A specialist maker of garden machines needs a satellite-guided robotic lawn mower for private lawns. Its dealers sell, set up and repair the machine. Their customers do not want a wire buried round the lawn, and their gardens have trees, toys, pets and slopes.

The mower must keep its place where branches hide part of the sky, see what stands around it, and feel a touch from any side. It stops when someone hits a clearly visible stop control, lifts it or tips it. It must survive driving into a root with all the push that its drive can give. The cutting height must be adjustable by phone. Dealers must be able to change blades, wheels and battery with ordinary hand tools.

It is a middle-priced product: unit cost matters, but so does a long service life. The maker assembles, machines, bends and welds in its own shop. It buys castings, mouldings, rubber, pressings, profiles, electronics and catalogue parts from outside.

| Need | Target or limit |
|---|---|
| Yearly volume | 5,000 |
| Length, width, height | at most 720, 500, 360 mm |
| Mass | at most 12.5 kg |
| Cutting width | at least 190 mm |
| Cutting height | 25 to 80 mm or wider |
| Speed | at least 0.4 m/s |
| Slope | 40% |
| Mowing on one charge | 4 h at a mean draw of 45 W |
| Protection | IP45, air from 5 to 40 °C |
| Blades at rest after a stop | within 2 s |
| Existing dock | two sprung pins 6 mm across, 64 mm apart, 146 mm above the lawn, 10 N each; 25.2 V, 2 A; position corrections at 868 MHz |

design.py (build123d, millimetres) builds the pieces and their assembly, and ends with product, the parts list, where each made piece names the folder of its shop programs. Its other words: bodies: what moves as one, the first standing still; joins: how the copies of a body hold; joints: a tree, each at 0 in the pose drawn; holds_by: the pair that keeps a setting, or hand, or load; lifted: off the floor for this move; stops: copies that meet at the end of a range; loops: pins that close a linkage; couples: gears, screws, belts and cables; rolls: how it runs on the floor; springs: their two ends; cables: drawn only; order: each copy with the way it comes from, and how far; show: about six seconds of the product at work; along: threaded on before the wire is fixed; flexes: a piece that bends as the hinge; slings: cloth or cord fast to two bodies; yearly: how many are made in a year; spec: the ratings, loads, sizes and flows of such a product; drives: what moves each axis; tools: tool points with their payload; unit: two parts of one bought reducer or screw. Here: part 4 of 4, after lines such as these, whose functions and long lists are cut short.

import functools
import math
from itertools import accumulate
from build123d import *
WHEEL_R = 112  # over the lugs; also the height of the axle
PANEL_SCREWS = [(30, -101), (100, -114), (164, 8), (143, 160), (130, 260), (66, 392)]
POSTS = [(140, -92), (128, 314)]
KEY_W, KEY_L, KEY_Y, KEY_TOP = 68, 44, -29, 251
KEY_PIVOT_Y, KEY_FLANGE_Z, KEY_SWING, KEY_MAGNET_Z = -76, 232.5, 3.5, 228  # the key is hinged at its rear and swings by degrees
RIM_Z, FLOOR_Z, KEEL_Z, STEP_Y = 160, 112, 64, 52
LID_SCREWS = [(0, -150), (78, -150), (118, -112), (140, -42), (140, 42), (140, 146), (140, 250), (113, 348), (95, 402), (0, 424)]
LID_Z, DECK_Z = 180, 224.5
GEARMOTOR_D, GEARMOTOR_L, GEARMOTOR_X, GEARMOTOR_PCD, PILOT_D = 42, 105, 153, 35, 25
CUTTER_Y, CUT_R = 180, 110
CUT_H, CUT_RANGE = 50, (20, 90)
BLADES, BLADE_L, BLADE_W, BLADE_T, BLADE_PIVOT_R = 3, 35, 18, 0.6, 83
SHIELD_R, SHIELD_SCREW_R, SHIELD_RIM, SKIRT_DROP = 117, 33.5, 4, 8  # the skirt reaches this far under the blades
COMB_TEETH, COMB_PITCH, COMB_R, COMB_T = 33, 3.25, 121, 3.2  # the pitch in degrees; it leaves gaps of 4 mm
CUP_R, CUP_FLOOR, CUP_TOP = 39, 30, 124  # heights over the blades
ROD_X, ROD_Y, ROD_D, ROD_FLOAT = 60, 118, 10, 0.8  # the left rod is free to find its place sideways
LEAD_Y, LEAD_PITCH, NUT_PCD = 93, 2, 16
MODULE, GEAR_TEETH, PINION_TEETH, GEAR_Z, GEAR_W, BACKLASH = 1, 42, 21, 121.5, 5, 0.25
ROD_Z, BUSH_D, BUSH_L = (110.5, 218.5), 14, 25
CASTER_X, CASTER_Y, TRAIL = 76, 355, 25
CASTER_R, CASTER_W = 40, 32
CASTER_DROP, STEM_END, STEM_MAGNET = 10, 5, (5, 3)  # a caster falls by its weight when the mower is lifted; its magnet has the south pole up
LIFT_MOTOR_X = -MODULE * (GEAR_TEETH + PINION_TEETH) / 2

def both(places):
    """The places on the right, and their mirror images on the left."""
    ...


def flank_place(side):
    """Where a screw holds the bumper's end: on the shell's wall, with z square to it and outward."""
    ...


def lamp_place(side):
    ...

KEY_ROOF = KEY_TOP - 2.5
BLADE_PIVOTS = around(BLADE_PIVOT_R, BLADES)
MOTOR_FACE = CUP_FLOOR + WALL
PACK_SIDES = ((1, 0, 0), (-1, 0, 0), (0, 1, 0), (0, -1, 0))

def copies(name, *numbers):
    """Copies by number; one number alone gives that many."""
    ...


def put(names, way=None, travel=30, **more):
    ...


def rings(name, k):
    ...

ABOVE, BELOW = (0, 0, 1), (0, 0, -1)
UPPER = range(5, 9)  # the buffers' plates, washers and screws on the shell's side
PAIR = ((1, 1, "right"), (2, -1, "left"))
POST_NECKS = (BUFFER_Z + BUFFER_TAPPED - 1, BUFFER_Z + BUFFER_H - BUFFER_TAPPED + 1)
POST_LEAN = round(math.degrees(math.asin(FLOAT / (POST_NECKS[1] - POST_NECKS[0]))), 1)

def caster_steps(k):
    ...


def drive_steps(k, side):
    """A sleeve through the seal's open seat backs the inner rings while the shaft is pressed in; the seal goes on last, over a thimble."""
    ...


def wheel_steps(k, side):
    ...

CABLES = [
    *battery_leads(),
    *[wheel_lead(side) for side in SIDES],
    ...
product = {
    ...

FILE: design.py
    "bodies": {
        "chassis": ["Tub-1"],
        "shell": ["Shell-1", "Top panel-1", "Bumper-1", *copies("Panel screw", 2 * len(PANEL_SCREWS)), *copies("Bumper screw", 6), *copies("Magnet", 2),
                  *(c for piece in ("Buffer plate", "Buffer washer", "Buffer screw") for c in copies(piece, *UPPER))],
        **{f"post {k}": [f"Buffer-{k}"] for k in range(1, 5)},
        "key": ["Stop key-1", "Magnet-3"],
        **{f"{name} wheel": [f"{piece}-{k}" for piece in ("Wheel", "Tread", "Wheel hub", "Hub cap", "Wheel washer", "Wheel nut", "Gearmotor shaft")] + copies("Wheel bearing inner ring", 2 * k - 1, 2 * k) for k, _, name in PAIR},
        "carriage": ["Cutter cup-1", "Cutter motor-1", "Cutter seal-1", "Blade shield-1", "Lead nut-1", "Magnet-4", "Bellows tie-1", "Lead tie-2", *copies("Cutter screw", 4), *copies("Shield screw", 3), *copies("Guide bush", 2), *copies("Nut screw", 2)],
        "disc": ["Cutting disc-1", "Cutter shaft-1", "Cutter hub-1", "Set screw-1", *copies("Disc screw", 3), *copies("Blade insert", BLADES), *copies("Blade screw", BLADES)],
        **{f"blade {k + 1}": [f"Blade-{k + 1}"] for k in range(BLADES)},
        "lead screw": ["Lead screw-1", "Lift gear-1", "Lead bearing inner ring-1"],
        "lift pinion": ["Lift pinion-1", "Lift motor shaft-1"],
        **{f"{name} rings": [*copies("Stem bearing inner ring", 2 * k - 1, 2 * k), f"Stem spacer-{k}"] for k, _, name in PAIR},
        **{f"{name} caster": [f"{piece}-{k}" for piece in ("Caster fork", "Caster stem", "Stem magnet", "Stem clip", "Caster axle", "Axle clip")]
           + [c for piece in ("Roller bearing inner ring", "Caster shim") for c in copies(piece, 2 * k - 1, 2 * k)] for k, _, name in PAIR},
        **{f"{name} roller": [f"Caster wheel-{k}", *copies("Roller bearing outer ring", 2 * k - 1, 2 * k)] for k, _, name in PAIR},
    },
    "joins": [
        ["Vent-1", "Tub-1", "weld"], ["Magnet-1", "Top panel-1", "glue"], ["Magnet-2", "Top panel-1", "glue"], ["Magnet-3", "Stop key-1", "glue"], ["Magnet-4", "Cutter cup-1", "glue"],
        *[[pad, "Battery-1", "glue"] for pad in copies("Battery pad", 6)], ["Lead tie-1", "Tub-1", "tie"], ["Lead tie-2", "Cutter cup-1", "tie"], ["Lead tie-3", "Lid-1", "tie"], ["Guide rod-1", "Tub-1", "press"],
        ["Dome gasket-1", "Lid-1", "glue"], ["Nose pod-1", "Dome-1", "glue"], ["Front camera-1", "Nose pod-1", "glue"], ["Antenna-1", "Sensor housing-1", "glue"], ["Mirror-1", "Mirror holder-1", "glue"],
        *[[f"Mirror arm-{k}", holder, "glue"] for k in (1, 2) for holder in ("Sensor housing-1", "Mirror holder-1")], *[[f"Lamp-{k}", "Sensor housing-1", "glue"] for k in (1, 2)],
        ["Control panel-1", "Lid-1", "glue"], ["Display lens-1", "Lid-1", "glue"], ["Display-1", "Display board-1", "glue"],
        ["Compute module-1", "Computer board-1", "solder"], ["Heat sink-1", "Compute module-1", "glue"],
        *[join for k in (1, 2) for join in ([f"Tread-{k}", f"Wheel-{k}", "overmould"], [f"Hub cap-{k}", f"Wheel-{k}", "snap"], [f"Shaft seal-{k}", f"Motor mount-{k}", "press"],
                                            [f"Guide bush-{k}", "Cutter cup-1", "glue"], [f"Stem magnet-{k}", f"Caster stem-{k}", "glue"], [f"Caster stem-{k}", f"Caster fork-{k}", "press"], [f"Tower cap-{k}", "Tub-1", "press"],
                                            [f"Stem clip-{k}", f"Caster stem-{k}", "snap"], [f"Axle clip-{k}", f"Caster axle-{k}", "snap"])],
        *[join for n in range(1, 5) for k in [(n + 1) // 2] for join in ([f"Wheel bearing outer ring-{n}", f"Motor mount-{k}", "press"], [f"Wheel bearing inner ring-{n}", f"Gearmotor shaft-{k}", "press"],
                                                                         [f"Stem bearing outer ring-{n}", "Tub-1", "press"], [f"Roller bearing outer ring-{n}", f"Caster wheel-{k}", "press"])],
        *[[insert, "Cutting disc-1", "press"] for insert in copies("Blade insert", BLADES)],  # knurled, and melted in with a hot tip
        ["Lead bearing outer ring-1", "Tub-1", "press"], ["Lead bearing inner ring-1", "Lead screw-1", "press"], ["Lift gear-1", "Lead screw-1", "press"], ["Lift pinion-1", "Lift motor shaft-1", "press"],
        ["Bellows-1", "Tub-1", "snap"], ["Bellows tie-1", "Bellows-1", "tie"], ["Bellows-1", "Cutter cup-1", "press"],  # the upper cuff is stretched onto its collar and tied
    ],
    "joints": [
        *[{"name": f"{name} drive", "type": "hinge", "on": "chassis", "moves": f"{name} wheel", "at": [side * GEARMOTOR_X, 0, WHEEL_R], "axis": [-1, 0, 0]} for _, side, name in PAIR],
        {"name": "height", "type": "slide", "on": "chassis", "moves": "carriage", "at": [0, ROD_Y, CUT_H + CUP_TOP - BUSH_L / 2], "axis": [0, 0, 1], "range": [h - CUT_H for h in CUT_RANGE]},
        {"name": "lead screw", "type": "hinge", "on": "chassis", "moves": "lead screw", "at": [0, LEAD_Y, GEAR_Z], "axis": [0, 0, 1]},
        {"name": "lift pinion", "type": "hinge", "on": "chassis", "moves": "lift pinion", "at": [LIFT_MOTOR_X, LEAD_Y, GEAR_Z], "axis": [0, 0, 1]},
        {"name": "cutter", "type": "hinge", "on": "carriage", "moves": "disc", "at": [0, CUTTER_Y, CUT_H + MOTOR_FACE], "axis": [0, 0, 1]},
        *[{"name": f"blade {k + 1}", "type": "hinge", "on": "disc", "moves": f"blade {k + 1}", "at": [x, CUTTER_Y + y, CUT_H], "axis": [0, 0, 1]} for k, (x, y) in enumerate(BLADE_PIVOTS)],
        *[{"name": f"{name} swivel", "type": "hinge", "on": "chassis", "moves": f"{name} rings", "at": [side * CASTER_X, CASTER_Y, FLOOR_Z], "axis": [0, 0, 1]} for _, side, name in PAIR],
        *[{"name": f"{name} drop", "type": "slide", "on": f"{name} rings", "moves": f"{name} caster", "at": [side * CASTER_X, CASTER_Y, FLOOR_Z], "axis": [0, 0, -1], "range": [0, CASTER_DROP], "holds_by": "load", "lifted": True}
          for _, side, name in PAIR],
        *[{"name": f"{name} roller", "type": "hinge", "on": f"{name} caster", "moves": f"{name} roller", "at": [side * CASTER_X, CASTER_Y - TRAIL, CASTER_R], "axis": [-1, 0, 0]} for _, side, name in PAIR],
        {"name": "stop", "type": "hinge", "on": "chassis", "moves": "key", "at": [0, KEY_PIVOT_Y, KEY_FLANGE_Z], "axis": [-1, 0, 0], "range": [0, KEY_SWING]},
        # The four buffers shear, 4.5 N a mm in all, and let the shell give way when it is bumped, until it meets the lid after 6 to 8.
        # It floats sideways and lifts as well
        *[{"name": "bump" if k == 1 else f"post {k}", "type": "hinge", "on": "chassis", "moves": f"post {k}", "at": [*p, POST_NECKS[0]], "axis": [1, 0, 0], "range": [-POST_LEAN, POST_LEAN], "flexes": f"Buffer-{k}"}
          for k, p in enumerate(both(POSTS), 1)],
        {"name": "shell", "type": "hinge", "on": "post 1", "moves": "shell", "at": [*POSTS[0], POST_NECKS[1]], "axis": [1, 0, 0], "range": [-POST_LEAN, POST_LEAN], "flexes": "Buffer-1"},
    ],
    "loops": [{"between": ["shell", f"post {k}"], "at": [*p, POST_NECKS[1]], "axis": [1, 0, 0]} for k, p in enumerate(both(POSTS)[1:], 2)],
    "stops": [
        {"joint": "height", "at": CUT_RANGE[0] - CUT_H, "between": ["Cutter cup-1", "Tub-1"]}, {"joint": "height", "at": CUT_RANGE[1] - CUT_H, "between": ["Cutter cup-1", "Lift frame-1"]},
        {"joint": "stop", "at": 0, "between": ["Stop key-1", "Console-1"]}, {"joint": "stop", "at": KEY_SWING, "between": ["Stop key-1", "Lid-1"]},
        *[{"joint": f"{name} drop", "at": at, "between": [f"{piece}-{k}", f"Stem bearing inner ring-{ring}"]} for k, _, name in PAIR for at, piece, ring in ((0, "Caster fork", 2 * k - 1), (CASTER_DROP, "Stem clip", 2 * k))],
    ],
    "couples": [
        {"follows": "lead screw", "drive": "height", "ratio": -360 / LEAD_PITCH, "between": ["Lead screw-1", "Lead nut-1"], "unit": True},
        {"follows": "lift pinion", "drive": "lead screw", "ratio": -GEAR_TEETH / PINION_TEETH, "between": ["Lift pinion-1", "Lift gear-1"]},
    ],
    "springs": [{"copy": "Key spring-1", "from": ["chassis", [0, KEY_Y, DECK_Z]], "to": ["key", [0, KEY_Y, KEY_ROOF]]}],
    "slings": [["Bellows-1", "chassis", "carriage"]],  # a rubber bellows that folds, and is never taut
    "cables": CABLES,
    "rolls": {"along": [0, 1, 0], "wheels": [*([f"{name} drive", f"Tread-{k}"] for k, _, name in PAIR), *([f"{name} roller", f"Caster wheel-{k}"] for k, _, name in PAIR)]},
    "drives": [
        *[{"joint": f"{name} drive", "by": [f"Gearmotor-{k}", f"Gearmotor shaft-{k}"], "rated": 3.3, "peak": 6.7, "speed": 288} for k, _, name in PAIR],
        {"joint": "cutter", "by": ["Cutter motor-1", "Cutter shaft-1"], "rated": 0.3, "peak": 0.6, "speed": 16800},
        {"joint": "height", "by": ["Lift motor-1", "Lift motor shaft-1"], "rated": 100, "peak": 150, "speed": 4},
    ],
    "tools": [{"on": "Cutting disc-1", "at": [0, CUTTER_Y, CUT_H], "payload_kg": 0}],
    "order": [
        put("Tub-1"), put("Vent-1", ABOVE, 110),
        {"group": "switch", "steps": [put(["Main switch-1", "Switch button-1"]), put("Switch seal-1", ABOVE, 45)]}, put("@switch", BELOW, 45), put("Switch nut-1", ABOVE, 100),
        put(copies("Contact spacer", 2), BELOW, 20), put(copies("Contact seal", 2), BELOW, 20), put(copies("Charging contact", 2), BELOW, 60), put(copies("Contact screw", 2), BELOW, 20), *[put([f"Ring terminal-{k}", f"Terminal sleeve-{k}"], ABOVE, 60) for k in (1, 2)], put(copies("Contact nut", 2), ABOVE, 60),
        *caster_steps(1), *caster_steps(2), *drive_steps(1, 1), *drive_steps(2, -1),
        # The bearing goes onto the screw by its inner ring, flush with the journal's end, and into the tub by its outer ring, under a slotted ram whose pins pass through the gear
        {"group": "lead screw", "steps": [put(["Lead screw-1", "Lead nut-1"]), put("Lift gear-1", BELOW, 15), put(rings("Lead", 1), BELOW, 15)]},
        put("@lead screw", ABOVE, 60), put(copies("Guide rod", 2), ABOVE, 60), put("Hall board-4", ABOVE, 50), put(copies("Hall screw", 7, 8), ABOVE, 50),
        {"group": "cutter", "steps": [
            put("Cutter cup-1"), put(copies("Guide bush", 2), ABOVE), put("Magnet-4", BELOW, 10), put("Cutter seal-1", ABOVE, 100), put(["Cutter motor-1", "Cutter shaft-1"], ABOVE, 130), put(copies("Cutter screw", 4), BELOW, 20),
            put("Cutter hub-1", BELOW), put("Set screw-1", (1, 0, 0), 15), put("Bellows-1", BELOW, 130), put("Bellows tie-1", in_place="tied")]},
        put("@cutter", ABOVE, 180), put(copies("Nut screw", 2), ABOVE, 50),
        {"group": "lift motor", "steps": [put(["Lift motor-1", "Lift motor shaft-1"]), put("Lift motor plate-1", BELOW, 20), put(copies("Lift motor screw", 2), BELOW, 15), put("Lift pinion-1", BELOW, 15)]},
        put("@lift motor", path=[[0, 0, 15], [0, -6, 0], [0, 0, 95]]), put(copies("Plate screw", 2), ABOVE, 90), put("Lift frame-1", ABOVE, 100), put(copies("Frame screw", 4), ABOVE, 110),
        {"group": "pack", "steps": [put("Battery-1"), put(copies("Battery pad", 2), ABOVE), *[put(f"Battery pad-{k}", way, 10) for k, way in enumerate(PACK_SIDES, 3)]]},
        put("@pack", ABOVE, 100), put("Battery tray-1", ABOVE, 90), put(copies("Tray screw", 4), ABOVE, 90), put("Motor board-1", ABOVE),
        {"group": "computer", "steps": [put("Computer board-1"), put("Compute module-1", ABOVE, 10), put("Heat sink-1", ABOVE, 10)]},
        put("@computer", ABOVE, 50), put("Lift board-1", ABOVE), put(copies("Board screw", 12), ABOVE, 50), put(copies("Lead tie", 2), in_place="tied"),
        {"group": "mirror", "steps": [put("Mirror holder-1"), put("Mirror-1", BELOW, 10), *[put(f"Mirror arm-{k}", BELOW, 15) for k in (1, 2)]]},
        {"group": "head", "steps": [
            put("Sensor housing-1"), put("Antenna-1", BELOW, 50), put("Panoramic camera-1", BELOW, 50), put(copies("Camera screw", 2), BELOW, 40),
            *[put(f"Lamp-{k}", lamp_place(side).z_axis.direction, 20) for k, side, _ in PAIR], put("@mirror", ABOVE, 15)]},
        {"group": "display", "steps": [put("Display board-1"), put("Display-1", ABOVE, 10)]},
        {"group": "pod", "steps": [put("Nose pod-1"), put("Front camera-1", (0, -1, 0), 45)]},
        {"group": "dome", "steps": [put("Dome-1"), put("@pod", (0, 1, 0), 45)]},
        {"group": "key", "steps": [put("Stop key-1"), put("Magnet-3", BELOW, 10)]},
        {"group": "lid", "steps": [
            put("Lid-1"), put(copies("Hall board", 3), BELOW, 70), put(copies("Hall screw", 6), BELOW, 70), put("@display", BELOW, 90), put(copies("Display screw", 4), BELOW, 80),
            put("@head", ABOVE, 40), put(copies("Housing screw", 3), BELOW, 110), put("Dome gasket-1", ABOVE, 100), put("@dome", ABOVE, 100), put(copies("Dome screw", 7), ABOVE, 20), put("Lead tie-3", in_place="tied"),
            put("Key spring-1", ABOVE), put("@key", ABOVE), put("Console-1", ABOVE, 35), put(copies("Console screw", 2), ABOVE, 25),
            put(copies("Touch spring", 4), ABOVE, 15), put("Control panel-1", ABOVE, 15), put("Display lens-1", ABOVE, 15)]},
        put("Sealing cord-1", ABOVE, 70), put("@lid", ABOVE, 80), put(copies("Lid screw", len(both(LID_SCREWS))), ABOVE, 25),
        put("Blade shield-1", BELOW, 90), put(copies("Shield screw", 3), BELOW, 40),
        {"group": "disc", "steps": [put("Cutting disc-1"), put(copies("Blade insert", BLADES), BELOW, 10), put(copies("Blade", BLADES), BELOW, 10), put(copies("Blade screw", BLADES), BELOW, 10)]},
        put("@disc", BELOW, 70), put(copies("Disc screw", 3), BELOW, 20),
        *wheel_steps(1, 1), *wheel_steps(2, -1),
        {"group": "top panel", "steps": [put("Top panel-1"), put(copies("Magnet", 2), BELOW, 10)]},
        {"group": "shell", "steps": [
            put("Shell-1"), *[put([f"Buffer-{k}", *copies("Buffer plate", k, k + 4)], BELOW, 40) for k in range(1, 5)], put(copies("Buffer washer", *UPPER), ABOVE, 60), put(copies("Buffer screw", *UPPER), ABOVE, 60),
            put("@top panel", ABOVE, 60), put(copies("Panel screw", 2 * len(PANEL_SCREWS)), BELOW, 20),
            put("Bumper-1", (0, 1, 0), 170), put(copies("Bumper screw", 4), (0, -1, 0), 20), *[put(f"Bumper screw-{k + 4}", -flank_place(side).z_dir, 20) for k, side, _ in PAIR]]},
        put("@shell", path=[[0, 0, 9], [0, 10, 0], [0, 0, 290]]), put(copies("Buffer washer", 4), BELOW, 20), put(copies("Buffer screw", 4), BELOW, 20),
    ],
    "show": [
        {"move": {"height": -20, "cutter": 720}, "seconds": 1},
        {"move": {"roll": 500, "cutter": 3600}, "seconds": 2.5, "steady": True},
        {"move": {"bump": POST_LEAN, "cutter": 3900}, "seconds": 0.3},
        {"move": {"bump": 0, "height": 35, "right swivel": 180, "left swivel": -180, "cutter": 4680}, "seconds": 1},
        {"move": {"roll": 200, "cutter": 5760}, "seconds": 1.2},
        {"move": {"stop": KEY_SWING}, "seconds": 0.4},
    ],
    "spec": {"grams": 11300, "volts": 21.6, "watts": 45, "run_hours": 4, "ip": 45, "loads": [{"on": "Blade shield-1", "newtons": 120, "way": [0, -1, 0], "at": [0, CUTTER_Y + COMB_R, CUT_H + SHIELD_RIM]}]},
}
